**Background**
Test laboratories open and close appliance doors thousands of times and load samples in between. They need a seven-axis collaborative arm with a two-finger gripper that works beside their staff. The laboratory runs the arms itself and pays for their repairs.

**Goals**
- Carry 3.5 kg between the fingers, at any stretch of the arm.
- Reach the table 650 mm from the base axis, with the gripper pointing straight down.
- Let the elbow move aside while the hand stays on a door handle.
- Turn every arm joint at up to 180°/s and return to a point within 0.2 mm.
- Grip things up to 75 mm wide with at least 25 N a jaw.
- Keep both pose and grip when the power fails.
- Let a technician change a failed joint drive on site within two hours, with hand tools.

**Constraints**
- 1,000 arms a year, at a works cost of about 4,500 euros each with gripper.
- At most 17 kg complete, so that one person can lift it onto its stand.
- The stand offers four M8 bolts from below on a 110 mm circle, and two 6 mm dowels on the same circle, midway between bolts.
- Tool flange to ISO 9409-1-50-4-M6, for the laboratory's other tools.
- The existing control box gives 24 V, 200 W continuously and 500 W briefly, behind a 20 A fuse. It has an RS-485 line and two stop channels. Its cables end in a four-pole M17 and a four-pole M12 plug.
- No cable may hang outside between stand and tool flange, where doors would catch it.
- Indoor use beside people, to ISO 10218-1 and ISO/TS 15066.
- The maker is a light-metal foundry with a machine shop. It lays no composites and cannot heat treat.

---

**What full stretch asks of the shoulder**

The worst case is the arm held level with 3.5 kg between the pads. Shoulder to elbow is 298 mm and elbow to wrist 351 mm, measured straight between axes. From the wrist axis to the middle of the pads is another 262 mm. The payload alone therefore asks 3.5 × 9.81 × 0.911 = 31 N m of the shoulder. With the arm's own weight I estimate 75 N m at J2, 45 at J3, 39 at J4 and 11.5 at J5 and J6, each in its own worst pose, still to be tested.

With the gripper pointing down, the flange reaches 298 + 351 + 76 = 725 mm from the base axis. The shoulder stands 277 mm above the stand. That is almost the wrist's height when the fingertips touch the table, so this reach holds there.

**Seven joints from three drives**

Six joints would place the hand, but would fix the elbow for each pose. A roll joint in the upper arm frees it.

One drive size for all joints would be simplest to stock. But the large drive's gear, motor and brake weigh 1.42 kg against 0.64 kg for the small one. Two large ones at the wrist would add 1.55 × 9.81 × 0.65 = 10 N m at J2, which has no such reserve. A separate design for each joint would spoil the cost. So there are three sizes: 94 mm across at J1 and J2, 84 mm at J3 to J5, and 75 mm at J6 and J7.

**Gears without backlash, motors that fit 24 V**

At 725 mm, 0.2 mm is about one arc minute. A planetary gear with several arc minutes of backlash loses, so each joint has a bought strain wave gear with a crossed roller bearing. Ratios are 100:1 in the large size and 101:1 in the others.

At 180°/s the motors turn at about 3,000 rpm. With 0.065 N m an ampere they induce 20.6 V, leaving 3.4 V for windings and wires. A higher ratio would use that up.

- Large: 0.975 N m × 100 × 0.78 = 76 N m, against 75 at J2.
- Medium: 0.585 × 101 × 0.78 = 46 N m, against 45 at J3.
- Small: the motor gives 20 N m, but the gear bears 14 on average, against 11.5.

For a second the large drive gives 101 N m, so 26 remain to speed up a fully stretched arm. The payload alone has 2.9 kg m² there, so reaching full speed takes more than a third of a second.

Spring-applied brakes hold when the supply goes. The large one holds 1.32 × 100 = 132 N m at the joint before friction, the medium one 71 and the small one 32.

**Links that the foundry can make**

Carbon fibre is out, and milling hollow, bent links from solid would waste most of the bar and the budget. At 1,000 a year, gravity die castings in A356 on sand cores repay their dies. Without heat treatment I size them as cast. Walls are 3.5 mm in most links, 3 mm in the wrist and 4.5 mm in the base.

Even if J2's full 101 N m reached the 80 mm collar at J3, with its screw heads cut right through, the stress would be about 10 MPa. Strength does not set the wall. The screw seats are the tighter place: about 85 MPa at the peak moment, by estimate, against 140 as cast.

Each link ends in a machined collar that slides over the drive. A pin clocks it, and ten radial countersunk screws hold it, or seven on the small size. Axial flanges would need bolt heads outside the tube. A two-piece aluminium band, laser-cut and rolled, covers both screw rows. It comes off with the links in place.

The cast foot is only about 5 mm thick, too thin for M8 threads. A 10 mm aluminium plate takes the stand's bolts and dowels, and the foot sits on it with five M5 screws.

**A drive built round its cable**

Cables outside would catch on doors, so every drive is hollow. A tube of 10 mm bore turns with the output inside the rotor shaft, 0.75 mm clear of it, and keeps the wires off a part spinning at 3,000 rpm. Gear, motor, brake, encoder and driver board follow one another along it.

The rotor shaft is ground 42CrMo4, because seal lips run on it and bearings and gear are pressed onto it. Housings and flanges are turned from 6061. One multi-turn encoder on the motor shaft serves each joint, with two heads on its ring; a second at the output would cost seven more and lengthen every drive, for which the wrist has no room.

Joints that turn ±360° need slack. Beyond J1, J3 and J5 the wires lie in one loose turn, with 475, 450 and 615 mm free, so none twists by much more than 800° a metre. The tool head has no room for a loop, so J7 has a slip ring. Power wires carry the box's full 20 A as far as J5, whose driver fuses the wrist at 10 A.

The two stop channels pass every driver. One feeds the brakes and the gate supply, the other enables that supply, so losing either closes the brakes.

**Two fingers that stay parallel**

A linear slide would keep the jaws parallel, but its guides lie open to dirt. Parallelogram links 55 mm long need only pins and polymer bushes. Between the pads they open to 2 × (8.6 + 55 sin 39°) = 86 mm.

The outer pivots are 70 mm apart. Sectors meshing directly would be 70 mm across, so two idlers bridge the gap, and all four gears keep a 24 mm pitch diameter. The self-locking worm gearmotor gives 3 N m. At the 17-tooth pinion that is 353 N on an 8 mm face, or about 147 MPa at the tooth root, so gears and pinion are 42CrMo4.

After friction, 3.3 N m reaches the links: 3.3 / 2 / 0.055 = 30 N a jaw at the least favourable angle. Side plates are laser-cut, links and fingers milled from bar, and the covers moulded in ABS. A palm block keeps fingers out of the gears.

**Building it and opening it again**

Each drive is built and wired on the bench. The arm then grows upward: plug in the drive, slide it into its link, screw it, thread its wires onward, add the next link and close the band. The gripper slides closed onto an adapter, and two long screws clamp it.

For repair, the band and radial screws free a drive. Cable tube, brake disc and encoder ring are not glued.

**Check against the brief**

- Payload 3.5 kg: not shown at full stretch. By estimate J2 has only 1% in hand continuously and J3 2%, so their moments have to be worked out from weighed parts, and heating is to be tested. Held by friction alone, 2 × 30 N needs a coefficient of 0.57 with no acceleration. Heavy things should be gripped by a handle or ledge. Not every sample has one: twice the weight at a coefficient of 0.5 takes 3.5 × 9.81 / 0.5 = 69 N a jaw, and a gearmotor for that has no room between adapter and idlers. So the fingertips need offset lips that reach 4 mm under the load; 86 − 2 × 4 = 78 mm stay open between them. Fixed lips would keep the pads off anything that runs on past the fingertips, such as a tall jar. They must therefore be separate pieces, screwed on only for heavy loads that suit them; their shape and their screws in the fingertips have to be worked out. Until then the payload is missed for heavy samples without a handle or ledge. Even with lips, a 75 mm wide load gripped from above may be only about 48 mm tall, since over its edges the inner links reach 74 + 17.5 × 1.62 + 5.5 / 0.525 = 113 mm from the flange and the lips begin at about 161. It must stand on strips to let them in. The fingertips sink 55 × (0.851 − 0.801) = 2.7 mm as the lips close under it, so lips 2.5 mm thick need strips more than 5.2 mm high, with the arm still. The lips bear a load only while the gripper points down; in a level hand one finger must lie under it. Lips and gripper hood together may weigh 1 / 9.81 / 0.911 = 0.11 kg before J2's last 1 N m is gone, and pinched fingers are to be tested.
- Reach: met, 725 mm. Elbow free to move: met, since the hand needs six joints of the seven.
- 180°/s: to be tested under load. Lifting at full stretch takes 75 × 3.14 / 0.78 = 302 W, which the box gives only briefly. On 200 W, J2 manages less than 120°/s there.
- Return within 0.2 mm: to be tested.
- Grip: met, 86 mm and 30 N. Pose and grip without power: met by the worm and by brakes of 132 N m against 75, 71 against 45 and 32 against 11.5.
- Mass: met, 13.7 + 0.8 + 0.84 = 15.3 kg against 17.
- Stand and flange: met, with four M8 threads and two 6 mm dowel holes on 110 mm, and four M6 on 50 mm with centring diameters of 63 and 31.5 mm.
- Control box connections: met. Its M17 and M12 plugs fit, and the seven brakes take 42 / 24 = 1.75 A from a stop channel fused at 2.5 A.
- No outside cable: missed by a little. The gripper's short lead starts at a socket 15.5 mm behind the flange face, and the box's two cables plug in 36 mm above the stand. A hood on the gripper must enclose its lead, and one on the mounting plate the box's plugs, which end 22 mm past the plate's edge, and their cables down to the stand. The first must clear the forearm when J6 folds the hand back, and its fixing has to be worked out. The second waits for the laboratory's word on how far the stand's top reaches past the plate.
- Drive change in two hours: to be tested. Threading the bus and refitting its contacts is the slow part.
- Thousands of door cycles: life is not shown. J3's worst 45 N m and J4's 39 are above their gears' nominal 30, and J6's 11.5 is above its gear's 10, so gear life must be calculated from the door loads, and the looped wires and slip ring need an endurance run.
- Safety standards: missed as drawn, and contact forces are still to be tested. There are no torque sensors, so contact is sensed from motor current. The arm joints have no hard stops, so software limits protect the wires. A single fault must not let the arm strike someone, so each joint has a second head on its encoder ring. It still needs a second processor that reads this head and can stop the arm; the circuit for that, and its room on the driver boards, have to be worked out. Neither head would see the gear skip teeth, so a collision test must rule that out. Measured contact forces must set the arm's speed beside people.
- Cost: not costed; quotes must be summed against 4,500 euros before release. As-cast links, three drive sizes and laser-cut plates serve it. The large gear's 92 mm outside is a special order and works against it, as do the second encoder heads and processors.

**Still to be drawn**

The model that follows lacks these changes:
- Screwed-on lips for the fingertips: hold up release.
- Second processors: hold up release.
- Hoods: needed before the first delivery.

design.py (build123d, millimetres) builds the pieces and their assembly, and ends with product, the parts list, where each made piece names the folder of its shop programs. Its other words: bodies: what moves as one, the first standing still; joins: how the copies of a body hold; joints: a tree, each at 0 in the pose drawn; flexible: thin and springy; stops: copies that meet at the end of a range; loops: pins that close a linkage; couples: gears, screws, belts and cables; order: each copy with the way it comes from, and how far; show: about six seconds of the product at work; stands: false if it is held, hung or bolted down; mounted: what a wall, door or bench holds; yearly: how many are made in a year; spec: the ratings, loads, sizes and flows of such a product; drives: what moves each axis; tools: tool points with their payload; harnesses: wires and cables with their ends, holds and runs, cut to length; tolerances: datums, sizes and fits that matter, by piece. Part 1 of 3:

FILE: design.py
"""Seven-axis collaborative arm with a two-finger linkage gripper."""
import math
from dataclasses import dataclass
from functools import cache

from build123d import *


# ---------------------------------------------------------------- axes
SHOULDER_HEIGHT = 267
UPPER_ARM_LENGTH, ELBOW_OFFSET = 293, 52.5
FOREARM_LENGTH, FOREARM_OFFSET = 342.5, 77.5
WRIST_OFFSET, FLANGE_DISTANCE = 76, 97
POSE = (50.5, -19.3, 0, 71, 0, 85.7, 50.5)
RANGES = ((-360, 360), (-118, 120), (-360, 360), (-11, 225), (-360, 360), (-97, 180), (-360, 360))
JOINT_SPEED = 180
FLEXSPLINE_TEETH, RING_TEETH, GEAR_EFFICIENCY = 200, 202, 0.78
# With the payload between the pads, the arm asks at most 75 N m of J2, 45 of J3, 39 of J4 and 11.5 of J5 and J6. A drive is rated by the lesser of
# what its motor gives without end and what its gear bears on average: 76, 46 and 14 N m. For a second, to speed up, a motor gives PEAK times its rating.
# At full speed a motor induces 20.6 V, which leaves 3.4 V of the rail for winding, bridge and bus
TORQUE_AN_AMP, PEAK = 0.065, 4 / 3

# ---------------------------------------------------------------- fasteners
PITCH = {2.5: 0.45, 3: 0.5, 4: 0.7, 5: 0.8, 6: 1, 8: 1.25}
CLEAR = {2.5: 2.9, 3: 3.4, 4: 4.5, 5: 5.5, 6: 6.6}
CAP_HEAD = {2.5: 4.5, 3: 5.5, 4: 7}  # ISO 4762
BUTTON_HEAD = {2.5: (4.7, 1.4), 3: (5.7, 1.65)}  # ISO 7380
SUNK_HEAD = 2.24  # ISO 10642, times the thread
LEAD_IN = 0.4
SLIP, TIGHT = 0.04, 0.02  # clearance of a pilot or a glued seat, and interference of a press fit in metal
BUSH_TIGHT, RUBBER_TIGHT = 0.06, 0.3  # the oversize that polymer bushes, and seals and grommets, are sold with
# All screws go in with threadlocker, those in the gripper's covers with a nylon patch. Gear and output screws are grade 12.9, at 2 N m.
# Link screws get 1.8 N m (M4) and 0.8 (M3): with the peak moment, 85 MPa at most on their seats, which bear 140 as cast.


# ---------------------------------------------------------------- joint modules
@dataclass(frozen=True)
class Size:
    """One size of joint module. z runs toward the output, from the edge of the link that holds the motor."""
    name: str
    d: float  # over the band
    width: float  # from link to link
    collar: float
    lip: float
    screw: float  # radial screws
    screw_length: float
    screw_z: float  # from the link's edge
    screw_step: int  # degrees
    gear: int
    cup: bool  # cup type, whose rigid ring is fixed; in a hat type it is the output
    gear_torques: tuple  # N m: nominal, permitted on average, and at start and stop
    gear_length: float
    spline_d: float
    race_d: float
    output_o_ring: float
    gear_circle: float
    gear_screws: int
    output_circle: float
    output_screws: int
    stator_d: float
    stator_bore: float
    stator_length: float
    brake_d: float
    band_angle: float  # of the band's two threads in the gear's outer ring
    amps: float  # of the motor, without end
    brake_watts: float
    plugs: str  # JST series
    socket_r: float  # where the sockets of the bus stand

    r = property(lambda s: s.d / 2)
    band_r = property(lambda s: s.r - BAND_T)
    collar_r = property(lambda s: s.band_r - BAND_PLAY)
    bore_r = property(lambda s: s.collar_r - WALL)
    screw_angles = property(lambda s: range(FIRST_SCREW, 361 - FIRST_SCREW, s.screw_step))
    body_r = property(lambda s: s.stator_d / 2 + 5.75)
    pilot_r = property(lambda s: s.gear_circle / 2 - (5 if s.cup else 6.5))
    o_ring = property(lambda s: s.gear_circle - (17 if s.cup else 10))
    seat_circle = property(lambda s: s.stator_d + 6)
    post_circle = property(lambda s: s.stator_d)
    board_r = property(lambda s: s.stator_d / 2 + 3.5)
    lead_r = property(lambda s: s.stator_d / 2 - 3)
    tie_r = property(lambda s: s.board_r - 4)
    gear_z = property(lambda s: s.collar + s.lip)
    front_z = property(lambda s: s.gear_z + (-PILOT_GAP if s.cup else BRIM_PILOT))
    output_z = property(lambda s: s.width - s.gear_z)
    band_screw_z = property(lambda s: s.output_z - 3.5)
    stator_z = property(lambda s: STATOR_FRONT - s.stator_length)
    back_z = property(lambda s: s.stator_z - 3)
    brake_z = property(lambda s: s.back_z - SEAT_T)
    encoder_z = property(lambda s: s.brake_z - DISC_HUB[1])
    shaft_back = property(lambda s: s.encoder_z - ENCODER_T + 0.3)
    ring_z = property(lambda s: s.gear_z + s.gear_length)
    cup_depth = property(lambda s: s.ring_z - s.output_z)
    shaft_front = property(lambda s: s.gear_z + CAM_INSET + CAM_LENGTH if s.cup else s.ring_z - 1)
    nose_z = property(lambda s: s.ring_z - 1 + SEAL_T)
    cam_z = property(lambda s: s.shaft_front - CAM_LENGTH)
    board_z = property(lambda s: s.brake_z - BRAKE_EAR - POST_LENGTH)
    tube_back = property(lambda s: s.board_z - 2)
    tube_front = property(lambda s: s.ring_z + OUTPUT_HUB + TUBE_RIM)
    tube_length = property(lambda s: s.tube_front - s.tube_back)
    motor_torque = property(lambda s: round(s.amps * TORQUE_AN_AMP, 3))
    ratio = property(lambda s: (-FLEXSPLINE_TEETH if s.cup else RING_TEETH) // (RING_TEETH - FLEXSPLINE_TEETH))
    geared_torque = property(lambda s: s.motor_torque * abs(s.ratio) * GEAR_EFFICIENCY)
    torque = property(lambda s: int(min(s.geared_torque, s.gear_torques[1])))
    peak_torque = property(lambda s: int(min(PEAK * s.geared_torque, s.gear_torques[2])))


LARGE = Size("large", 94, 44, 11, 1.5, 4, 10, 5.2, 30, 25, True, (83, 133, 194), 36, 63.5, 69, 54, 86, 12, 62, 16, 68, 43, 28, 56, 22.5, 15, 7, "VH", 19.5)
MEDIUM = Size("medium", 84, 40, 9.5, 1.5, 3, 8, 4.3, 30, 17, False, (30, 49, 66), 26.5, 43.2, 58.6, 46, 66, 12, 53, 8, 60, 39, 22, 48, 22.5, 9, 6, "VH", 18.5)
SMALL = Size("small", 75, 37, 9, 1, 3, 8, 4.2, 45, 14, False, (10, 14, 34), 24.5, 35.6, 50.6, 38, 58, 8, 45, 8, 50, 30, 14, 39, 0, 4, 5, "XH", 16.5)
BAND_T, BAND_SPAN = 1, 179.7
BAND_PLAY, BAND_GAPS = 1, (0.5, 0.8)  # to the collars, and to the fixed and the turning link's shoulder, all as cast, within 0.4
FIRST_SCREW = 45  # none nearer to 0, where the link's own bend is in the driver's way
PIN_ANGLE, PIN_D, PIN_DEPTH, PIN_INSET = 210, 3, 3, 2.3
NOTCH_WIDTH, NOTCH_DEPTH = 3.1, 4.2
STATOR_FRONT = 1
BEARING_BORE, BEARING_D, BEARING_T, BEARING_Z = 17, 26, 5, 2  # 6803, clearance C3
BEARING_SHOULDER, BEARING_PLAY = 22, 0.02  # the front ring is bonded and takes the gear's thrust; the rear one floats on its wave washer
JOURNAL_D, JOURNAL_BAND = BEARING_BORE + 0.01, (0.007, 0.015)  # m5
NOSE_D, SEAL_WALL, SEAL_T = 16, 3, 3
BRIM_PILOT, BRIM_T, CAM_LENGTH = 0.8, 2.5, 11
RIM_HEIGHT, PILOT_GAP, CAM_INSET = 4, 0.1, 1.5  # a cup-type gear is screwed to a rim of the housing, in which its pilot lies
RIGID_T, CUP_RACE_D, CUP_RACE_Z, CUP_ROOM, CUP_BOSS_D, BELL_FLOOR, BELL_BORE = 9, 75, 13, 66, 40, 8, 24
OUTPUT_THREAD = 7
O_CORD, O_GROOVE_WIDTH, O_GROOVE_DEPTH = 1.5, 2, 1.2
OUTPUT_CORD, OUTPUT_GROOVE_WIDTH, OUTPUT_GROOVE_DEPTH = 1, 1.3, 0.8
GEAR_SCREW_LENGTH, GEAR_SCREW_SUNK = 20, 3.9
SEAT_T, SEAT_SPIGOT, WASHER_GAP = 5.5, 1.5, 0.7
SEAT_SCREWS, SEAT_SCREW_DEPTH = 4, 5.5
SHAFT_BORE, ROTOR_BORE, SHAFT_FLAT = 13.5, 20, 8
TUBE_D, TUBE_BORE, TUBE_RIM_D, TUBE_RIM = 12, 10, 14, 1  # it turns with the output, clear of the rotor shaft
TUBE_SEAT_D, TUBE_TIGHT, TUBE_TAPER = 12.5, 0.05, 0.8  # H7/u7 on a short seat under the rim; the shank passes freely
BUSH_PLAY, BUSH_PRESS, BUSH_FLANGE, BUSH_HEIGHT, BUSH_GRIP = 0.4, 0.2, (16.5, 1.2), 6.6, 4  # half of the play is left once it is pressed in
DISC_HUB = (4, 10.5)  # from and to, behind the brake seat
ENCODER_D, ENCODER_T, ENCODER_HUB, ENCODER_SCREW_Z = 35, 4.5, (24, 3), 1.7
ENCODER_HEAD, ENCODER_SPOTS = (8, 13, 3.5), [(14, 300), (14, 64)]  # two heads read one ring, between the sockets' pins
BRIDGE_SIZE, BRIDGE_SPOT, BRIDGE_SCREWS, BRIDGE_FLOOR, GAP_PAD_T = (8, 22, 18), (33.5, 90), [(0, -7), (0, 7)], 7, 1.2
OUTPUT_FLOOR, OUTPUT_HUB, OUTPUT_HUB_D = 3.5, 6, 28
TUBE_SEAT_LENGTH = OUTPUT_HUB - SEAL_T
BRAKE_T, BRAKE_EAR, POST_LENGTH, POST_THREAD = 10, 2, 17, 3.7
BOARD_T, BOARD_HOLE, BOARD_BORE, BOARD_SPACER = 1.6, 2.7, 14.5, 2
MOTOR_LEAD_ANGLE, BRAKE_LEAD_ANGLE, LEAD_HOLE, LEAD_SLIT, LEAD_NOTCH = 120, 240, 8, 3, (4.5, 7)
PLUG_HEIGHT = {"VH": 16.5, "XH": 10, "PHD": 9.5, "PH": 8.5}
BUS_IN_ANGLE, BUS_OUT_ANGLE, BRAKE_SOCKET_ANGLE, MOTOR_SOCKET_R = 0, BRAKE_LEAD_ANGLE, 196, {"VH": 17.1, "XH": 14}
TIE_HOLE, TIE_POST, TIE_EYE = 4, (5, 6), (3, 1.6)
TIE_HEIGHTS = {"Tie mount": 21, "Low tie mount": 18}  # the low one lets the bus pass under the shoulder's wall
SLIP_RING, SLIP_RING_SHAFT = (9.8, 20), (4, 6)  # across and long


@dataclass(frozen=True)
class Supply:
    """One grade of the 24 V bus."""
    name: str
    plug: str  # JST series
    socket_length: float
    wires: int  # and contacts, a pole
    wire: str
    fuse: int  # amps, slow, where it begins
    bundle: float  # across, where a harness bush grips it

    nets = property(lambda s: ("+24V",) * s.wires + ("GND",) * s.wires)


TRUNK = Supply("large", "VH", 17, 2, "AWG16", 20, 5.6)
BRANCH = Supply("medium", "PHD", 11.2, 4, "AWG24", 10, 4.5)
SPUR = Supply("small", "PH", 15, 2, "AWG26", 3, SLIP_RING_SHAFT[0])
SIGNAL_NETS, SIGNAL_SOCKET_LENGTH = ("A", "B", "ENABLE_24V", "SAFE_24V"), 13.6
SPUR_NETS = SPUR.nets + SIGNAL_NETS[:2]
# Each joint's driver, the bus that comes to it, and the one that goes on
DRIVERS = {1: ("large", TRUNK, TRUNK), 2: ("large", TRUNK, TRUNK), 3: ("medium", TRUNK, TRUNK), 4: ("medium", TRUNK, TRUNK),
           5: ("forearm", TRUNK, BRANCH), 6: ("small", BRANCH, BRANCH), 7: ("flange", BRANCH, SPUR)}

# ---------------------------------------------------------------- links
SECTIONS_A_SPAN = 8
WALL, WRIST_WALL = 3.5, 3
BASE_HEIGHT = 112
J1_EDGE = BASE_HEIGHT + LARGE.width - SHOULDER_HEIGHT
J2_EDGE = 31
J3_EDGE = 169  # the upper arm's roll joint, under a white band
J4_EDGE = 32
J5_EDGE = -127
J6_EDGE = -13
HEAD_HEIGHT = 27
J7_EDGE = HEAD_HEIGHT + SMALL.width - FLANGE_DISTANCE
J2_OUT, J4_OUT, J6_OUT = J2_EDGE + LARGE.width, J4_EDGE + MEDIUM.width, J6_EDGE - SMALL.width
J3_OUT = J3_EDGE + MEDIUM.width - UPPER_ARM_LENGTH
J5_OUT = J5_EDGE - MEDIUM.width + FOREARM_LENGTH

# A row guides one oval section of a link: its two ends, its half thickness, where between the ends it is thickest,
# and the angle by which that thickness is turned from x toward z.
SHOULDER_ROWS = (
    ((0, 47, J1_EDGE), (0, -47, J1_EDGE), 47, 0.5, 0),
    ((0, 47, -99), (0, -47, -91), 47, 0.5, 0),
    ((0, 40, -81), (0, -47, -63), 46, 0.5, 0),
    ((0, 25, -64), (0, -54, -31), 42, 0.5, 0),
    ((0, 18, -53), (0, -68, 5), 47, 0.5, 0),
    ((0, 21, -47), (0, -52, 44), 47, 0.54, 0),
    ((0, 26, -47), (0, -5, 47), 47, 0.5, 0),
    ((0, J2_EDGE, -47), (0, J2_EDGE, 47), 47, 0.5, 0))
UPPER_ARM_ROWS = (
    ((0, J2_OUT, 47), (0, J2_OUT, -47), 47, 0.5, 0),
    ((0, 78, 47), (0, 98, -47), 47, 0.5, 0),
    ((0, 82, 51), (0, 121, -30), 47, 0.5, 0),
    ((0, 79, 58), (0, 126, 23), 40, 0.5, 0),
    ((0, 68, 58), (0, 131, 83), 41, 0.5, 0),
    ((0, 55, 58), (0, 132, 143), 43, 0.56, 0),
    ((0, 40, 59), (0, 84, 153), 42, 0.52, 0),
    ((0, 0, 59), (0, 54, 154), 41, 0.51, 0),
    ((0, -45, 63), (0, 43, 155), 41, 0.5, 0),
    ((0, -42, 118), (0, 42, 162), 42, 0.5, 0),
    ((0, -42, J3_EDGE), (0, 42, J3_EDGE), 42, 0.5, 0))
ELBOW_ROWS = (
    ((-ELBOW_OFFSET, 42, J3_OUT), (-ELBOW_OFFSET, -42, J3_OUT), 42, 0.5, 0),
    ((-ELBOW_OFFSET, 42, -77), (-ELBOW_OFFSET, -42, -75), 42, 0.5, 0),
    ((-47, 39, -62), (-42, -43, -52), 43, 0.5, -12),
    ((-34, 26, -47), (-12, -54, -14), 42, 0.52, -35),
    ((-27, 27, -38), (22, -56, 32), 42, 0.55, -35),
    ((-24, 30, -34.5), (24, -10, 34.5), 42, 0.5, -35),
    ((-24, J4_EDGE, -34.5), (24, J4_EDGE, 34.5), 42, 0.5, -35))
REAR_FOREARM_ROWS = (
    ((24, J4_OUT, -34.5), (-24, J4_OUT, 34.5), 42, 0.5, 35),
    ((24, 75, -34.5), (-24, 94, 34.5), 42, 0.5, 35),
    ((27, 78, -38), (-15, 118, 22), 43, 0.5, 35),
    ((32, 74, -45), (16, 121, -21), 43, 0.5, 38),
    ((48, 62, -53), (54, 121, -66), 45, 0.5, 36),
    ((70, 48, -49), (79, 108, -116), 46, 0.5, 10),
    ((FOREARM_OFFSET, 20, -44), (FOREARM_OFFSET, 62, -119), 42, 0.5, 0),
    ((FOREARM_OFFSET, -36, -42), (FOREARM_OFFSET, 44, -118), 42, 0.48, 0),
    ((FOREARM_OFFSET, -42, -84), (FOREARM_OFFSET, 42, -123), 42, 0.5, 0),
    ((FOREARM_OFFSET, -42, J5_EDGE), (FOREARM_OFFSET, 42, J5_EDGE), 42, 0.5, 0))
FRONT_FOREARM_ROWS = (
    ((0, 42, J5_OUT), (0, -42, J5_OUT), 42, 0.5, 0),
    ((0, 42, 166), (0, -42, 169), 42, 0.5, 0),
    ((0, 43, 148), (0, -43, 160), 42, 0.5, 0),
    ((0, 40, 134), (0, -50, 148), 42, 0.5, 0),
    ((0, 5, 126), (0, -65, 131), 41, 0.5, 0),
    ((0, -30, 117), (0, -79, 111), 38, 0.5, 0),
    ((0, -43, 88), (0, -87, 78), 35, 0.5, 0),
    ((0, -42, 56), (0, -90, 28), 34, 0.5, 0),
    ((0, -56, 44), (0, -88, -24), 35, 0.5, 0),
    ((0, -53, 37.5), (0, -67, -37.5), 37.5, 0.5, 0),
    ((0, J6_OUT, 37.5), (0, J6_OUT, -37.5), 37.5, 0.5, 0))
# The wrist's barrel along y: radius, and how far it reaches toward the tool's barrel.
WRIST_ROWS = ((J6_EDGE, 37.3, 95), (-8, 37.5, 96), (0, 37.8, 97), (10, 37.3, 96), (22, 37, 94), (33, 36.6, 84), (41, 36, 58), (48, 31, 36), (52, 21, 21))
WRIST_TOP, WRIST_TOP_EDGE, WRIST_CROWN, WRIST_BLEND = 34, 8, 0.8, 8
CAP_D, CAP_T = 39, 1.8
CAP_HOLE, CAP_WALL, CAP_SEAT, CAP_UNDERCUT, CAP_BARB, CAP_SLIT, CAP_NOTCH = 33, 6, 5, (35, 3), 0.35, 15, (5, 2.5, 0.8)


def port(size, origin, out, clock):
    """A link's open end: z points out of the link, x to the place without a screw."""
    return size, Plane(origin, x_dir=clock, z_dir=out)


# For each link: the end on the last joint's output, and the end that holds the next motor. The wrist holds two motors.
BASE_PORTS = (port(LARGE, (0, 0, BASE_HEIGHT), (0, 0, 1), (1, 0, 0)),)
SHOULDER_PORTS = (port(LARGE, (0, 0, J1_EDGE), (0, 0, -1), (0, 1, 0)), port(LARGE, (0, J2_EDGE, 0), (0, 1, 0), (0, 0, -1)))
UPPER_ARM_PORTS = (port(LARGE, (0, J2_OUT, 0), (0, -1, 0), (0, 0, 1)), port(MEDIUM, (0, 0, J3_EDGE), (0, 0, 1), (0, 1, 0)))
ELBOW_PORTS = (port(MEDIUM, (-ELBOW_OFFSET, 0, J3_OUT), (0, 0, -1), (0, 1, 0)), port(MEDIUM, (0, J4_EDGE, 0), (0, 1, 0), (-1, 0, -1)))
REAR_FOREARM_PORTS = (port(MEDIUM, (0, J4_OUT, 0), (0, -1, 0), (1, 0, -1)), port(MEDIUM, (FOREARM_OFFSET, 0, J5_EDGE), (0, 0, -1), (0, 1, 0)))
FRONT_FOREARM_PORTS = (port(MEDIUM, (0, 0, J5_OUT), (0, 0, 1), (0, 1, 0)), port(SMALL, (0, J6_OUT, 0), (0, 1, 0), (0, 0, 1)))
WRIST_PORTS = (port(SMALL, (0, J6_EDGE, 0), (0, -1, 0), (1, 0, 0)), port(SMALL, (WRIST_OFFSET, 0, J7_EDGE), (0, 0, -1), (-1, 0, 0)))
HEAD_PORTS = (port(SMALL, (0, 0, HEAD_HEIGHT), (0, 0, 1), (1, 0, 0)),)

# ---------------------------------------------------------------- base
PLATE_D, PLATE_T = 200, 10
FOOT_D, FOOT_RIM, FOOT_ROOT, BASE_WALL = 126, 4.5, 5.3, 4.5
FOOT_CIRCLE, FOOT_ANGLES, FOOT_HEAD = 110, range(60, 360, 60), 4.8
STAND_DOWEL, FOOT_DOWEL, FOOT_DOWEL_CIRCLE, FOOT_DOWEL_DEPTH = 6, (4, 8), 92, 3.5
FOOT_SLOT_PLAY = 0.4  # one dowel locates the foot in a hole, the other clocks it in a slot
BOSS_FACE, BOSS_WIDTH, BOSS_TOP = 51, 64, 49
PANEL_Z, PANEL_SIZE, PANEL_T, PANEL_WINDOW, WINDOW_CORNER = 26, (60, 38), 2, (53, 26), 12
PANEL_SCREWS = [(x, y) for x in (-22, 22) for y in (-14.5, 14.5)]
SOCKET_SPOTS = [(-13.5, 0), (13.5, 0)]
POWER_D, SIGNAL_D, SOCKET_FLAT = 17, 12, 0.8  # neither plug fits the other's socket, and a flat keeps each socket from turning
SOCKET_NUTS, PLUG_LENGTHS, BOOT_LENGTH = {POWER_D: 20, SIGNAL_D: 15}, {POWER_D: 46, SIGNAL_D: 36}, 20

# ---------------------------------------------------------------- tool head, with the flange ISO 9409-1-50-4-M6
REGISTER_D, REGISTER_HEIGHT, RECESS_D, RECESS_DEPTH, TOOL_CIRCLE, TOOL_DOWEL = 63, 2.5, 31.5, 6.2, 50, 6
REGISTER_PLAY, REGISTER_BAND = 0.02, (-0.046, 0)  # h8
HEAD_FLOOR = 8.5
TOOL_THREAD, TOOL_DOWEL_DEPTH, TOOL_DOWEL_DRILL = 10, 6.5, (5.8, 7.2)  # all five holes are blind
TOOL_BOSS_R, TOOL_BOSS_TOP, TOOL_BOSS_BLEND, TOOL_BOARD_PLAY = 6, 14, 4.5, 1
TOOL_SOCKET_D, TOOL_SOCKET_Z, TOOL_SOCKET_FACE, TOOL_SOCKET_SPOT = 12, 15.5, 36.5, 16
TOOL_BOARD_R, TOOL_BOARD_FLAT, TOOL_BOARD_CIRCLE = 29, 20, 46
TOOL_BUS_SOCKET, TOOL_IO_SOCKET, TOOL_TIE = (3, -9.5), (-6, 9), (24.5, 252)
TOOL_NETS = ("TOOL_24V", "TOOL_24V", "GND", "GND", "TOOL_A", "TOOL_B", "DO0", "DO1", "DI0", "DI1", "AI0", "AI1")

# ---------------------------------------------------------------- gripper: x across, y from the flange to the tips, z to the front
OUTER_PIVOT, INNER_PIVOT, LINK_LENGTH = (35, 59), (20, 74), 55
FINGER_PIVOT = (INNER_PIVOT[0] - OUTER_PIVOT[0], INNER_PIVOT[1] - OUTER_PIVOT[1])
GRIP_SHUT, GRIP_ANGLE, GRIP_OPEN = -9.2, -1, 39
KNUCKLE, EYE_R, HUB_R = (21, 49), 5.5, 10.5
OUTER_T, FINGER_T, INNER_T, FORK_PLAY = 9.6, 18, 25.8, 0.4
FINGER_SLOT, FORK_DEPTH = 7, 20
FINGER_FACE, FINGER_HEEL, FINGER_TIP = -24.4, 15, 58
TOE_IN = 0.5  # degrees; the pads lie parallel once the grip has taken up the pivots' play
STOP_ARM, STOP_LENGTH = 14, 12  # a pin behind each inner link ends the opening
PAD_SIZE, PAD_T, PAD_CORNER = (34, FINGER_T), 2, 2
PAD_MIDDLE = FINGER_TIP - 1.5 - PAD_SIZE[0] / 2
PIVOT_D, PIVOT_PLAY, PIVOT_BUSH_D, PIVOT_BUSH_LENGTH = 5, 0.03, 7, 8
PIVOT_BUSH_BORE = PIVOT_D + SLIP + BUSH_TIGHT  # as sold: pressing a bush in closes its bore by its oversize
GEAR_MODULE, GEAR_TEETH, PINION_TEETH, GEAR_T, BACKLASH = 1, 24, 17, 8, 0.08
GEAR_DOWEL_R, GEAR_TIMING = 7, 90 / GEAR_TEETH
SECTOR_CUT = 5  # width of the cut that takes a sector's outer teeth away
GEAR_SPAN = GEAR_MODULE * GEAR_TEETH
IDLER = (GEAR_SPAN / 2, OUTER_PIVOT[1] - math.sqrt(GEAR_SPAN**2 - (OUTER_PIVOT[0] - GEAR_SPAN / 2) ** 2))
PINION = (-IDLER[0], IDLER[1] - GEAR_MODULE * (GEAR_TEETH + PINION_TEETH) / 2)
MOTOR_SHAFT, KEY_WIDTH, KEY_TOP = 6, 2, 4
MOTOR_SCREWS = [(x, y) for x in (-12, 12) for y in (-10, 10)]
MOTOR_LEAD, GEARMOTOR_NETS = (22, -7), ("M1", "M2", "+3V3", "GND", "ENC_A", "ENC_B")
FRAME_HALF, FRAME_T = 13, 4  # side plates
ADAPTER_RIM, ADAPTER_T, ADAPTER_NECK, TONGUE_D, TONGUE_END = 2.3, 6, 68, 33, 16
# The closed gripper slides onto the adapter's tongue. Two screws, in a well of the rear cover, clamp both side plates to it
TONGUE_HALF, TONGUE_SCREWS, WELL_WIDTH, WELL_WALL = FRAME_HALF - SLIP, [(-6, 12), (6, 12)], 7.6, 1.4
CLINCH_HOLE = 5.4
FRAME_OUTLINE = [(30, ADAPTER_T), (37.5, 21), (44.5, 40), (45, 81), (10, 99)]
PALM_SIZE, PALM_Y, PALM_CORNER, PALM_SCREWS, PALM_THREAD = (27.4, 8), 72, 1, [(-8, 0), (8, 0)], 7.5
FRAME_WINDOWS, FRAME_WINDOW_D = [(24, 38), (PINION[0] + MOTOR_LEAD[0], PINION[1] + MOTOR_LEAD[1])], 10
COVER_OUTLINE = [(40, -8), (48.5, 42), (51.5, 103)]
COVER_TOP, COVER_HALF, COVER_WALL, COVER_EDGE, COVER_CORNER, COVER_DRAFT = 2.5, 30, 2.2, 7, 17, 1.5
COVER_CONE, COVER_BLEND = 40, 25  # where the round neck has sunk into the flat face, and the radius between them
COVER_SCREWS = [(side * x, y) for side in (1, -1) for x, y in ((33, 23), (41, 42), (41, 77))]
COVER_SEAT, COVER_MOUTH = 25.2, 51
GROMMET_Y, GROMMET_D = 31, 6
GRIPPER_BOARD, GRIPPER_BOARD_Y, GRIPPER_SPACER = (56, 34), 70, 3
GRIPPER_BOARD_SCREWS = [(x, y) for x in (-24.5, 24.5) for y in (-13.5, 13.5)]
GRIPPER_BUS_SOCKET, GRIPPER_MOTOR_SOCKET = (-15, -12.5), (-3.5, -12.5)


# ================================================================ modelling helpers
def polar(r, angle):
    return r * math.cos(math.radians(angle)), r * math.sin(math.radians(angle))


def bolt_circle(d, count, first=None):
    first = 180 / count if first is None else first
    return [polar(d / 2, first + k * 360 / count) for k in range(count)]


def both_sides(points):
    return [*points, *((-x, y) for x, y in reversed(points))]


def radial(r, angle, z):
    """A place on a round face, with its z pointing outward."""
    return Rot(0, 0, angle) * Pos(r, 0, z) * Rot(0, 90, 0)


def half_section(points):
    """The sketch of a round piece from (radius, z) corners."""
    with BuildSketch(Plane.XZ, mode=Mode.PRIVATE) as section:
        Polygon(*points, align=None)
    return section.sketch


def ring_section(bore, d, z0, z1):
    return half_section([(bore / 2, z0), (d / 2, z0), (d / 2, z1), (bore / 2, z1)])


def drill(places, d, depth):
    """Holes into the piece in hand, each down the -z of its place."""
    with Locations(*places):
        Cylinder(d / 2, depth, align=(Align.CENTER, Align.CENTER, Align.MAX), mode=Mode.SUBTRACT)


def tap(places, d, depth):
    """Blind threads at their major diameter, with the tap drill's run-out below."""
    drill(places, d, depth)
    drill(places, d - PITCH[d], depth + 2 * PITCH[d])


def countersink(places, d, depth):
    """Clearance holes for ISO 10642 screws, each place on the top of its head."""
    head, hole = SUNK_HEAD * d / 2, CLEAR[d] / 2
    cutter = revolve(half_section([(0, -depth), (hole, -depth), (hole, hole - head), (head + 0.5, 0.5), (head + 0.5, 3), (0, 3)]), Axis.Z, mode=Mode.PRIVATE)
    with Locations(*places):
        add(cutter, mode=Mode.SUBTRACT)


def level(points, z, down=False):
    """Places at one height; down turns them over."""
    return [Pos(x, y, z) * Rot(180 * down, 0, 0) for x, y in points]


def gear_bolts(s):
    return bolt_circle(s.gear_circle, s.gear_screws, 90 / s.gear_screws)


def gear_thread_depth(s):
    return s.gear_z - (s.output_z - GEAR_SCREW_SUNK - GEAR_SCREW_LENGTH) + 1


def radial_thread_depth(s):
    return s.bore_r - (s.collar_r - s.screw_length) + 2 * PITCH[s.screw]


def blend(rows, count):
    """Rows at even steps along the cubic B-spline that the given rows guide."""
    spans = len(rows) - 3
    knots = [0, 0, 0, *range(spans + 1), spans, spans, spans]
    out = []
    for step in range(count):
        t = spans * step / (count - 1)
        k = min(int(t), spans - 1)
        near = [list(row) for row in rows[k:k + 4]]
        for depth in (1, 2, 3):
            for j in range(3, depth - 1, -1):
                f = (t - knots[j + k]) / (knots[j + k + 4 - depth] - knots[j + k])
                near[j] = [a * (1 - f) + b * f for a, b in zip(near[j - 1], near[j])]
        out.append(near[3])
    return out


def link_sections(rows):
    guides = [(Vector(a), Vector(b), Vector(half, 0, 0).rotate(Axis.Y, -turn), crown) for a, b, half, crown, turn in rows]
    turns = [polar(1, 25 + 10 * k) for k in range(36)]
    return [[a + (b - a) * ((1 - u) / 2 + (crown - 0.5) * v * v) + half * v for u, v in turns] for a, b, half, crown in blend(guides, SECTIONS_A_SPAN * (len(rows) - 3) + 1)]


def wrist_sections():
    sections = []
    for y, r, reach in blend(WRIST_ROWS, 19):
        web = (reach - r) / 60
        sections.append([])
        for u, v in (polar(1, 5 + 10 * k) for k in range(36)):
            out = max(u, 0)
            x = r * u + (reach - r) * out**2 * (2 - out**2)
            sections[-1].append(Vector(x, y, r * v * (1 + web * out**2 * (0.75 * out**2 - 0.3))))
    return sections


def inset(sections, wall):
    """The sections one wall further in; the first and last stay in their planes."""
    middles = [sum(ring, Vector()) / len(ring) for ring in sections]
    normals = [(ring[0] - middle).cross(ring[1] - middle) for ring, middle in zip(sections, middles)]
    hand = math.copysign(1, normals[0].dot(middles[1] - middles[0]))
    inner = []
    for i, ring in enumerate(sections):
        inner.append([])
        for j, point in enumerate(ring):
            along = (sections[i + 1][j] - sections[i - 1][j]) * hand if 0 < i < len(sections) - 1 else normals[i]
            inner[-1].append(point + along.cross(ring[(j + 1) % len(ring)] - ring[j - 1]).normalized() * wall)
    return inner


def lofted(sections):
    """One smooth skin through the sections, closed by a flat face at each end."""
    skin = Face.make_surface_from_array_of_points([ring + ring[:1] for ring in sections], tol=0.005, min_deg=3)
    return Solid(Shell([skin, *(Face(Wire([rim])) for rim in skin.edges() if (rim @ 0 - rim @ 1).length < 0.001)]))


@cache
def link_bodies(rows):
    """A link's outer body, and the room in it."""
    sections = link_sections(rows)
    return lofted(sections), lofted(inset(sections, WALL))


@cache
def wrist_bodies():
    """The tool's barrel is blended into the web, and then cut back to its edge."""
    bodies, low = [], J7_EDGE - WRIST_BLEND - 2
    for wall, sections in ((0, wrist_sections()), (WRIST_WALL, inset(wrist_sections(), WRIST_WALL))):
        with BuildPart() as barrel:
            with BuildSketch(Plane((WRIST_OFFSET, 0, 0), x_dir=(*polar(1, -60), 0), z_dir=(*polar(1, -150), 0))) as section:
                r, top, bottom = SMALL.r - wall, WRIST_TOP - wall, J7_EDGE if wall else low
                with BuildLine():
                    Polyline((0, top + WRIST_CROWN), (0, bottom), (r, bottom), (r, top - WRIST_CROWN))
                    TangentArc((0, top + WRIST_CROWN), (r, top - WRIST_CROWN), tangent=(1, 0))
                make_face()
                fillet(section.vertices().sort_by_distance((r, top, 0))[0], WRIST_TOP_EDGE - wall)
            revolve(axis=Axis((WRIST_OFFSET, 0, 0), (0, 0, 1)))
        with BuildPart() as body:
            add(lofted(sections))
            if wall:
                split(bisect_by=CAP.offset(-CAP_WALL), keep=Keep.BOTTOM)
                with BuildSketch(Plane.XZ.offset(-J6_EDGE - wall)):  # the web's back wall
                    with Locations((62, 0)):
                        Rectangle(100, 90)
                    Circle(SMALL.r - 4, mode=Mode.SUBTRACT)
                extrude(amount=2 * wall, mode=Mode.SUBTRACT)
            add(barrel.part)
            if not wall:
                fillet([e for e in body.edges().filter_by(GeomType.BSPLINE) if J6_EDGE + 1 < (e @ 0.5).Y < r], WRIST_BLEND)
                with BuildSketch(Plane.XZ):
                    with Locations((WRIST_OFFSET, 0)):
                        Polygon((-2 * r, low - 1), (r + 2, low - 1), (r + 2, J7_EDGE), (-r - 2, J7_EDGE), align=None)
                extrude(amount=2 * r, both=True, mode=Mode.SUBTRACT)
        bodies.append(body.part)
    return bodies


@cache
def base_bodies():
    bodies = []
    for wall in (0, BASE_WALL):
        r = LARGE.r - wall
        with BuildPart() as body:
            foot = [(r, 0)] if wall else [(FOOT_D / 2, 0), (FOOT_D / 2, FOOT_RIM - 1), (FOOT_D / 2 - 1, FOOT_RIM), (r + 1.5, FOOT_ROOT), (r, FOOT_ROOT + 2)]
            revolve(half_section([(0, 0), *foot, (r, BASE_HEIGHT), (0, BASE_HEIGHT)]).rotate(Axis.Z, 100), Axis.Z)
            half, top, low = BOSS_WIDTH / 2 - wall, BOSS_TOP - wall, 0 if wall else 1
            with BuildSketch(Plane.YZ) as boss:
                Polygon((-half, low), (half, low), (half, top - 0.5), (0, top + 0.5), (-half, top - 0.5), align=None)
                fillet(boss.vertices().group_by(Axis.Y)[1], 6 - wall)
            extrude(amount=BOSS_FACE - wall)
        bodies.append(body.part)
    return bodies


def collar_section(s, stock=0):
    """The collar that ends a link, with the stock that its bore and face are cast with."""
    bore, end = s.bore_r - stock, s.collar + stock
    mouth = [(bore, end)] if stock else [(bore + LEAD_IN, end), (bore, end - LEAD_IN)]
    return half_section([(bore, 0.8 * stock - 2), (s.collar_r, -4.4), (s.collar_r, end), *mouth])


def collar_holes(s, plane):
    """The countersunk holes and the notch for the locating pin"""
    countersink([plane.location * radial(s.collar_r, a, s.screw_z) for a in s.screw_angles], s.screw, 4.5)
    with Locations(plane.location * Rot(0, 0, PIN_ANGLE) * Pos(s.collar_r - 2, 0, s.collar)):
        Box(6, NOTCH_WIDTH, 2 * NOTCH_DEPTH, mode=Mode.SUBTRACT)


def cast_link(bodies, ports):
    """A hollow link with a collar at each end, into the piece in hand."""
    add(bodies[0])
    add(bodies[1], mode=Mode.SUBTRACT)
    for s, plane in ports:
        with BuildPart(mode=Mode.PRIVATE) as collar:
            revolve(collar_section(s), Axis.Z)
            collar_holes(s, Plane.XY)
        add(plane.location * collar.part)


# ================================================================ base and links
PANEL = Plane((BOSS_FACE, 0, PANEL_Z), x_dir=(0, 1, 0), z_dir=(1, 0, 0))
FOOT_HOLES = [polar(FOOT_CIRCLE / 2, a) for a in FOOT_ANGLES]
FOOT_DOWELS = bolt_circle(FOOT_DOWEL_CIRCLE, 2)
STAND_BOLTS, STAND_DOWELS = bolt_circle(FOOT_CIRCLE, 4), bolt_circle(FOOT_CIRCLE, 2)
CAP = Plane((0, WRIST_ROWS[-1][0], 0), x_dir=(1, 0, 0), z_dir=(0, 1, 0))


def make_mounting_plate():
    """The stand's four M8 and two dowels come from below, under the base's solid foot"""
    with BuildPart() as plate:
        Cylinder(PLATE_D / 2, PLATE_T, align=(Align.CENTER, Align.CENTER, Align.MIN))
        drill(level(FOOT_HOLES, PLATE_T), 5, PLATE_T)
        drill(level(STAND_BOLTS, PLATE_T), 8, PLATE_T)
        drill(level(STAND_DOWELS, PLATE_T), STAND_DOWEL, PLATE_T)
        drill(level(FOOT_DOWELS, PLATE_T), FOOT_DOWEL[0] - TIGHT, PLATE_T)
    return plate.part


def foot_slot():
    """It points at the other dowel."""
    with BuildSketch(mode=Mode.PRIVATE) as slot:
        with Locations(FOOT_DOWELS[1]):
            SlotCenterToCenter(FOOT_SLOT_PLAY, FOOT_DOWEL[0] + TIGHT, rotation=90)
    return slot.sketch


def make_base():
    with BuildPart() as base:
        cast_link(base_bodies(), BASE_PORTS)
        with BuildSketch(PANEL):
            RectangleRounded(*PANEL_WINDOW, WINDOW_CORNER)
        extrude(amount=-BASE_WALL - 1, mode=Mode.SUBTRACT)
        drill([PANEL.location * at for at in level(PANEL_SCREWS, 0)], 3, BASE_WALL + 1)
        countersink(level(FOOT_HOLES, FOOT_HEAD), 5, FOOT_ROOT)
        drill(level(FOOT_DOWELS[:1], 0, down=True), FOOT_DOWEL[0] + TIGHT, FOOT_DOWEL_DEPTH)
        extrude(foot_slot(), amount=FOOT_DOWEL_DEPTH, mode=Mode.SUBTRACT)
    return base.part


def flatted(d):
    """The outline of a socket's thread, or of its hole."""
    with BuildSketch(mode=Mode.PRIVATE) as outline:
        Circle(d / 2)
        with Locations((d / 2, 0)):
            Rectangle(2 * SOCKET_FLAT, d, mode=Mode.SUBTRACT)
    return outline.sketch


def make_socket_panel():
    with BuildPart() as panel:
        with BuildSketch():
            RectangleRounded(*PANEL_SIZE, 5)
            with Locations(*PANEL_SCREWS):
                Circle(CLEAR[3] / 2, mode=Mode.SUBTRACT)
            for spot, d in zip(SOCKET_SPOTS, (POWER_D, SIGNAL_D)):
                add(Pos(*spot) * flatted(d + 0.3), mode=Mode.SUBTRACT)
        extrude(amount=PANEL_T)
    return panel.part


def make_shoulder():
    with BuildPart() as link:
        cast_link(link_bodies(SHOULDER_ROWS), SHOULDER_PORTS)
    return link.part


def make_upper_arm():
    with BuildPart() as link:
        cast_link(link_bodies(UPPER_ARM_ROWS), UPPER_ARM_PORTS)
    return link.part


def make_elbow():
    with BuildPart() as link:
        cast_link(link_bodies(ELBOW_ROWS), ELBOW_PORTS)
    return link.part


def make_rear_forearm():
    with BuildPart() as link:
        cast_link(link_bodies(REAR_FOREARM_ROWS), REAR_FOREARM_PORTS)
    return link.part


def make_front_forearm():
    with BuildPart() as link:
        cast_link(link_bodies(FRONT_FOREARM_ROWS), FRONT_FOREARM_PORTS)
    return link.part


def make_wrist():
    with BuildPart() as link:
        cast_link(wrist_bodies(), WRIST_PORTS)
        drill([CAP.location], CAP_HOLE, 8)
        drill([CAP.offset(-CAP_SEAT).location], *CAP_UNDERCUT)  # a machined edge for the cap's catches
    return link.part


def cap_notch():
    width, depth, height = CAP_NOTCH
    with BuildPart(mode=Mode.PRIVATE) as notch:
        with BuildSketch():
            with Locations((0, CAP_D / 2)):
                Rectangle(width, 2 * depth)
        extrude(amount=height, taper=3)
    return notch.part


def make_wrist_cap():
    """Its catches have backs of 45 degrees, so that a blade in the notch under its rim prises it off."""
    r, barb, grip = CAP_HOLE / 2 - 0.05, CAP_HOLE / 2 + CAP_BARB, CAP_SEAT - 0.05
    with BuildPart() as cap:
        revolve(half_section([(r - 1.05, 0), (r, 0), (r, -grip), (barb, -grip - 0.4), (barb, -grip - 0.7), (r - 0.05, -grip - 2), (r - 0.95, -grip - 2)]), Axis.Z)
        with BuildSketch(Plane.XY.offset(-grip - 2)):  # slits leave four catches
            with PolarLocations(r, 4):
                Rectangle(12, CAP_SLIT)
        extrude(amount=grip + 2, taper=3, mode=Mode.SUBTRACT)
        revolve(half_section([(0, 0), (CAP_D / 2, 0), (CAP_D / 2 - 0.1, CAP_T), (0, CAP_T)]), Axis.Z)
        fillet(cap.edges().filter_by(GeomType.CIRCLE).sort_by(Axis.Z)[-1], 1.2)
        add(cap_notch(), mode=Mode.SUBTRACT)
    return cap.part


def make_band(s):
    """Half of a joint's band, with its screw hole on x. It is split so that it comes off with the links in place"""
    with BuildPart() as band:
        revolve(ring_section(2 * s.band_r, s.d, BAND_GAPS[0], s.width - BAND_GAPS[1]).rotate(Axis.Z, -BAND_SPAN / 2), Axis.Z, BAND_SPAN)
        drill([radial(s.r + 1, 0, s.band_screw_z)], CLEAR[2.5], 3)
    return band.part


# ================================================================ made pieces of a joint module
def housing_outside(s):
    pilot, spigot, rim = s.pilot_r - SLIP / 2, s.bore_r - SLIP / 2, s.band_r - 0.2
    body = [(s.body_r - LEAD_IN, s.back_z), (s.body_r, s.back_z + LEAD_IN), (s.body_r, 0), (spigot - LEAD_IN, 0), (spigot, LEAD_IN), (spigot, s.collar)]
    if s.cup:
        return [*body, (rim, s.collar), (rim, s.gear_z + RIM_HEIGHT)]
    return [*body, (s.collar_r, s.collar), (s.collar_r, s.gear_z), (pilot, s.gear_z), (pilot, s.front_z - 0.3), (pilot - 0.3, s.front_z)]


def housing_inside(s):
    stator, seat, seal, front = s.stator_d / 2 + SLIP / 2, (BEARING_D + BEARING_PLAY) / 2, BEARING_BORE / 2 + SEAL_WALL, s.front_z
    top = s.gear_z + RIM_HEIGHT
    recess = [(s.pilot_r, front), (s.pilot_r, top - LEAD_IN), (s.pilot_r + LEAD_IN, top)] if s.cup else []
    return [(stator + LEAD_IN, s.back_z), (stator, s.back_z + LEAD_IN), (stator, STATOR_FRONT), (seat + LEAD_IN, STATOR_FRONT), (seat, STATOR_FRONT + LEAD_IN),
            (seat, BEARING_Z + BEARING_T), (BEARING_SHOULDER / 2, BEARING_Z + BEARING_T), (BEARING_SHOULDER / 2, front - SEAL_T), (seal, front - SEAL_T),
            (seal, front - 0.3), (seal + 0.3, front), *recess]


def make_motor_housing(s):
    with BuildPart() as housing:
        revolve(half_section(housing_outside(s) + housing_inside(s)[::-1]), Axis.Z)
        groove = s.o_ring + O_CORD
        revolve(ring_section(groove - O_GROOVE_WIDTH, groove + O_GROOVE_WIDTH, s.gear_z - O_GROOVE_DEPTH, s.gear_z), Axis.Z, mode=Mode.SUBTRACT)
        if s.cup:
            drill(level(gear_bolts(s), s.gear_z + RIM_HEIGHT), 3, s.lip + RIM_HEIGHT)
        else:
            tap(level(gear_bolts(s), s.gear_z), 3, gear_thread_depth(s))
        tap(level(bolt_circle(s.seat_circle, SEAT_SCREWS), s.back_z, down=True), 2.5, SEAT_SCREW_DEPTH)
        tap([radial(s.bore_r, a, s.screw_z) for a in s.screw_angles], s.screw, radial_thread_depth(s))
        drill([radial(s.bore_r, PIN_ANGLE, s.collar - PIN_INSET)], PIN_D - TIGHT, PIN_DEPTH + 1)
    return housing.part


def seat_outside(s):
    spigot = s.stator_d / 2
    return [(s.body_r - LEAD_IN, -SEAT_T), (s.body_r, LEAD_IN - SEAT_T), (s.body_r, 0), (spigot, 0), (spigot, SEAT_SPIGOT - 0.3), (spigot - 0.3, SEAT_SPIGOT)]


def seat_inside():
    seat, floor = BEARING_D / 2, SEAT_SPIGOT - BEARING_T - WASHER_GAP
    return [(ROTOR_BORE / 2, -SEAT_T), (ROTOR_BORE / 2, floor), (seat, floor), (seat, SEAT_SPIGOT - 0.3), (seat + 0.3, SEAT_SPIGOT)]


BRIDGE = Rot(0, 0, BRIDGE_SPOT[1]) * Pos(BRIDGE_SPOT[0], 0) * Rot(180, 0, 0)


def make_brake_seat(s):
    """The motor's leads go into their hole through a slit, with their plug on."""
    with BuildPart() as seat:
        revolve(half_section(seat_outside(s) + seat_inside()[::-1]), Axis.Z)
        through = SEAT_T + SEAT_SPIGOT
        drill(level(bolt_circle(s.seat_circle, SEAT_SCREWS), SEAT_SPIGOT), CLEAR[2.5], through)
        tap(level(bolt_circle(s.post_circle, 3), -SEAT_T, down=True), 2.5, POST_THREAD)
        drill(level([polar(s.lead_r, MOTOR_LEAD_ANGLE)], SEAT_SPIGOT), LEAD_HOLE, through)
        with Locations(Rot(0, 0, MOTOR_LEAD_ANGLE) * Pos(s.body_r, 0)):
            Box(2 * (s.body_r - s.lead_r), LEAD_SLIT, 2 * through, mode=Mode.SUBTRACT)
        if s is LARGE:
            tap([Pos(0, 0, -SEAT_T) * BRIDGE * at for at in level(BRIDGE_SCREWS, 0)], 2.5, POST_THREAD)
    return seat.part


def make_heat_bridge():
    """Leads a large driver's heat past the brake into the brake seat, and so to the link."""
    with BuildPart() as bridge:
        Box(*BRIDGE_SIZE, align=(Align.CENTER, Align.CENTER, Align.MIN))
        tops = level(BRIDGE_SCREWS, BRIDGE_SIZE[2])
        drill(tops, CLEAR[2.5], BRIDGE_SIZE[2])
        drill(tops, CAP_HEAD[2.5] + 0.5, BRIDGE_SIZE[2] - BRIDGE_FLOOR)
    return bridge.part


def shaft_outside(s):
    journal, nose, seat, rear = JOURNAL_D / 2, (NOSE_D - SLIP) / 2, (ROTOR_BORE - SLIP) / 2, s.back_z + SEAT_SPIGOT
    return [(journal - 0.3, s.shaft_back), (journal, s.shaft_back + 0.3), (journal, rear), (seat - 0.3, rear), (seat, rear + 0.3), (seat, -2), (11, -2), (11, 0),
            (seat, 0), (seat, BEARING_Z), (journal, BEARING_Z), (journal, s.shaft_front - 0.6), (journal - 0.3, s.shaft_front),
            (nose, s.shaft_front), (nose, s.nose_z - 0.6), (nose - 0.3, s.nose_z)]


def shaft_inside(s):
    bore = SHAFT_BORE / 2
    return [(bore + 0.3, s.shaft_back), (bore, s.shaft_back + 0.3), (bore, s.nose_z - 0.3), (bore + 0.3, s.nose_z)]


def shaft_flats(s):
    """From and to along the shaft: the flat for brake disc and encoder ring, and the one for the wave generator."""
    return (s.shaft_back, s.brake_z - DISC_HUB[0]), (s.cam_z, s.shaft_front)


def make_rotor_shaft(s):
    with BuildPart() as shaft:
        revolve(half_section(shaft_outside(s) + shaft_inside(s)[::-1]), Axis.Z)
        for z0, z1 in shaft_flats(s):
            with Locations((SHAFT_FLAT, 0, z0)):
                Box(2, 10, z1 - z0, align=(Align.MIN, Align.CENTER, Align.MIN), mode=Mode.SUBTRACT)
    return shaft.part


def flange_outside(s):
    spigot, hub, floor, top = s.bore_r - SLIP / 2, OUTPUT_HUB_D / 2, s.cup_depth + OUTPUT_FLOOR, s.cup_depth + OUTPUT_HUB
    return [(s.collar_r, 0), (s.collar_r, s.lip), (spigot, s.lip), (spigot, floor - LEAD_IN), (spigot - LEAD_IN, floor), (hub, floor), (hub, top - LEAD_IN), (hub - LEAD_IN, top)]


def flange_inside(s):
    cup, seal, seat, top = s.race_d / 2, NOSE_D / 2 + SEAL_WALL, TUBE_SEAT_D / 2, s.cup_depth + OUTPUT_HUB
    return [(cup + LEAD_IN, 0), (cup, LEAD_IN), (cup, s.cup_depth), (seal + 0.3, s.cup_depth), (seal, s.cup_depth + 0.3), (seal, s.cup_depth + SEAL_T),
            (seat, s.cup_depth + SEAL_T), (seat, top - 0.3), (seat + 0.3, top)]

def make_output_flange(s):
    """A cup over the gear's output ring."""
    with BuildPart() as flange:
        revolve(half_section(flange_outside(s) + flange_inside(s)[::-1]), Axis.Z)
        drill(level(bolt_circle(s.output_circle, s.output_screws), s.cup_depth + OUTPUT_FLOOR), CLEAR[3], OUTPUT_FLOOR)
        drill([radial(s.bore_r, a, s.gear_z - s.screw_z) for a in s.screw_angles], s.screw, s.bore_r - s.race_d / 2 + 0.5)
        drill([radial(s.bore_r, -PIN_ANGLE, s.lip + PIN_INSET)], PIN_D - TIGHT, PIN_DEPTH + 1)
    return flange.part


def tube_outside(s):
    r, seat, rim, neck = TUBE_D / 2, (TUBE_SEAT_D + TUBE_TIGHT) / 2, TUBE_RIM_D / 2, s.tube_length - TUBE_RIM
    step = neck - TUBE_SEAT_LENGTH
    return [(r - 0.3, 0), (r, 0.3), (r, step - TUBE_TAPER), (seat, step), (seat, neck), (rim, neck), (rim, s.tube_length)]


def make_cable_tube(s):
    bore = TUBE_BORE / 2
    with BuildPart() as tube:
        revolve(half_section([*tube_outside(s), (bore + 0.3, s.tube_length), (bore, s.tube_length - 0.3), (bore, 0.3), (bore + 0.3, 0)]), Axis.Z)
    return tube.part


def tube_bush_inside():
    r, grip, top = (TUBE_D + BUSH_PLAY) / 2, TUBE_BORE / 2, BUSH_FLANGE[1] + BUSH_HEIGHT
    return [(r + LEAD_IN, 0), (r + 0.03, LEAD_IN), (r, top - BUSH_GRIP), (grip + 0.05, top - BUSH_GRIP), (grip, top)]


def make_tube_bush():
    """Pressed into a driver board from below. It steadies the cable tube's end, at 30 rpm, and carries the harness bush."""
    seat, (flange, t) = (BOARD_BORE + BUSH_PRESS) / 2, BUSH_FLANGE
    with BuildPart() as bush:
        revolve(half_section([*tube_bush_inside(), (seat - 0.8, t + BUSH_HEIGHT), (seat - 0.15, t + BOARD_T + 2), (seat - 0.03, t + BOARD_T), (seat, t),
                              (flange / 2 - 0.05, t), (flange / 2, 0)]), Axis.Z)
    return bush.part


def make_driver_board(s):
    """Fitted with its plugs to the rear; the two notches pass the leads of motor and brake."""
    with BuildPart() as board:
        with BuildSketch():
            Circle(s.board_r)
            Circle(BOARD_BORE / 2, mode=Mode.SUBTRACT)
            with Locations(*bolt_circle(s.post_circle, 3)):
                Circle(BOARD_HOLE / 2, mode=Mode.SUBTRACT)
            for angle in (MOTOR_LEAD_ANGLE, BRAKE_LEAD_ANGLE):
                with Locations(polar(s.board_r, -angle)):
                    SlotOverall(2 * LEAD_NOTCH[0], LEAD_NOTCH[1], rotation=-angle, mode=Mode.SUBTRACT)
            if s is not SMALL:
                with Locations(polar(s.tie_r, -BUS_IN_ANGLE)):
                    Circle(TIE_HOLE / 2, mode=Mode.SUBTRACT)
        extrude(amount=BOARD_T)
    return board.part


# ================================================================ bought pieces of a joint module
def flatted_bore(z0, z1, play=SLIP):
    with BuildSketch(Plane.XY.offset(z0), mode=Mode.PRIVATE) as bore:
        Circle((JOURNAL_D + play) / 2)
        with Locations((SHAFT_FLAT + 1, 0)):
            Rectangle(2, 10, mode=Mode.SUBTRACT)
    extrude(bore.sketch, amount=z1 - z0, mode=Mode.SUBTRACT)


def make_flexspline(s):
    r, top = s.spline_d / 2, s.gear_length - 0.5
    with BuildPart() as hat:
        revolve(half_section([(s.pilot_r, 0), (s.collar_r, 0), (s.collar_r, BRIM_T), (s.pilot_r, BRIM_T), (s.pilot_r, 2), (r + 0.3, 2), (r + 0.3, top),
                              (r - 0.3, top), (r - 0.3, 1.4), (s.pilot_r, 1.4)]), Axis.Z)
        drill(level(gear_bolts(s), BRIM_T), CLEAR[3], BRIM_T)
    return hat.part


def make_roller_bearing(s):
    """Outer ring and rollers of the gear's crossed roller bearing."""
    r, top = s.race_d / 2 + 0.03, s.output_z - s.gear_z - 0.7
    with BuildPart() as ring:
        revolve(half_section([(r, BRIM_T), (s.band_r, BRIM_T), (s.band_r, top), (r, top), (r, 8.5), (r - 2, 6.5), (r, 4.5)]), Axis.Z)
        drill(level(gear_bolts(s), top), CLEAR[3], top)
        drill(level(gear_bolts(s), top), 5.9, GEAR_SCREW_SUNK - 0.7)
        drill([radial(s.band_r, s.band_angle + a, s.band_screw_z - s.gear_z) for a in (0, 180)], 2.5, 5)
    return ring.part


def make_rigid_ring(s):
    """The gear's toothed ring, which is the inner ring of its bearing too."""
    r, top, teeth, groove = s.race_d / 2 - 0.03, s.gear_length, s.spline_d / 2 + 0.4, s.output_o_ring + OUTPUT_CORD
    with BuildPart() as ring:
        revolve(half_section([(teeth + 1, 3), (r, 3), (r, 4.5), (r - 2, 6.5), (r, 8.5), (r, top), (teeth, top), (teeth, top - 8), (teeth + 1, top - 8)]), Axis.Z)
        revolve(ring_section(groove - OUTPUT_GROOVE_WIDTH, groove + OUTPUT_GROOVE_WIDTH, top - OUTPUT_GROOVE_DEPTH, top), Axis.Z, mode=Mode.SUBTRACT)
        drill(level(bolt_circle(s.output_circle, s.output_screws), top), 3, OUTPUT_THREAD)
    return ring.part


def make_cup_flexspline(s):
    """Its mouth lies toward the motor, and its boss comes bolted to the output ring."""
    r, top = s.spline_d / 2, s.gear_length - BELL_FLOOR
    with BuildPart() as cup:
        revolve(half_section([(r - 0.3, 0.5), (r + 0.3, 0.5), (r + 0.3, top - 1), (CUP_BOSS_D / 2, top - 1), (CUP_BOSS_D / 2, top), (BELL_BORE / 2, top),
                              (BELL_BORE / 2, top - 4), (CUP_BOSS_D / 2, top - 4), (CUP_BOSS_D / 2, top - 1.6), (r - 0.3, top - 1.6)]), Axis.Z)
    return cup.part


def make_cup_rigid_ring(s):
    teeth, pilot = s.spline_d / 2 + 0.4, s.pilot_r - SLIP / 2
    with BuildPart() as ring:
        revolve(half_section([(teeth, 0), (pilot - 0.3, 0), (pilot, 0.3), (pilot, RIM_HEIGHT), (s.band_r, RIM_HEIGHT), (s.band_r, RIGID_T), (teeth, RIGID_T)]), Axis.Z)
        drill(level(gear_bolts(s), RIGID_T), CLEAR[3], RIGID_T)
    return ring.part


def cup_race(r):
    return [(r, CUP_RACE_Z - 2), (r - 2, CUP_RACE_Z), (r, CUP_RACE_Z + 2)]


def make_cup_roller_bearing(s):
    """Outer ring and rollers, round the cup, with open pockets for the screws' heads."""
    r, top = CUP_RACE_D / 2 + 0.03, s.output_z - s.gear_z - 0.7
    with BuildPart() as ring:
        revolve(half_section([(r, top), (s.band_r, top), (s.band_r, RIGID_T), (r, RIGID_T), *cup_race(r)]), Axis.Z)
        drill(level(gear_bolts(s), top), CLEAR[3], top)
        with BuildSketch(Plane.XY.offset(top)):
            with PolarLocations(s.band_r, s.gear_screws, 90 / s.gear_screws):
                SlotCenterToCenter(2 * s.band_r - s.gear_circle, 5.9)
        extrude(amount=0.7 - GEAR_SCREW_SUNK, mode=Mode.SUBTRACT)
        drill([radial(s.band_r, s.band_angle + a, s.band_screw_z - s.gear_z) for a in (0, 180)], 2.5, 5)
    return ring.part


def make_output_ring(s):
    """The bearing's inner ring, which reaches over the cup as a bell."""
    race, r, top, ledge, groove = CUP_RACE_D / 2 - 0.03, s.race_d / 2 - 0.03, s.gear_length, s.output_z - s.gear_z - 0.7, s.output_o_ring + OUTPUT_CORD
    with BuildPart() as ring:
        revolve(half_section([(CUP_ROOM / 2, RIGID_T + 0.5), (race, RIGID_T + 0.5), *cup_race(race), (race, ledge), (r, ledge), (r, top), (BELL_BORE / 2, top),
                              (BELL_BORE / 2, top - BELL_FLOOR), (CUP_ROOM / 2, top - BELL_FLOOR)]), Axis.Z)
        revolve(ring_section(groove - OUTPUT_GROOVE_WIDTH, groove + OUTPUT_GROOVE_WIDTH, top - OUTPUT_GROOVE_DEPTH, top), Axis.Z, mode=Mode.SUBTRACT)
        drill(level(bolt_circle(s.output_circle, s.output_screws), top), 3, OUTPUT_THREAD)
    return ring.part


def make_wave_generator(s):
    r, top = s.spline_d / 2 - 0.35, CAM_LENGTH
    with BuildPart() as cam:
        revolve(half_section([(0, 0), (11, 0), (11, top - 6.5), (r, top - 6.5), (r, top), (r - 1, top), (r - 1, top - 1.5), (r - 4.5, top - 1.5),
                              (r - 4.5, top), (0, top)]), Axis.Z)
        with Locations(*level(bolt_circle(2 * r - 5.5, 21), top - 1.5)):  # the flexible bearing's cage
            Cylinder(1.4, 2)
        flatted_bore(0, top, -TIGHT)
    return cam.part
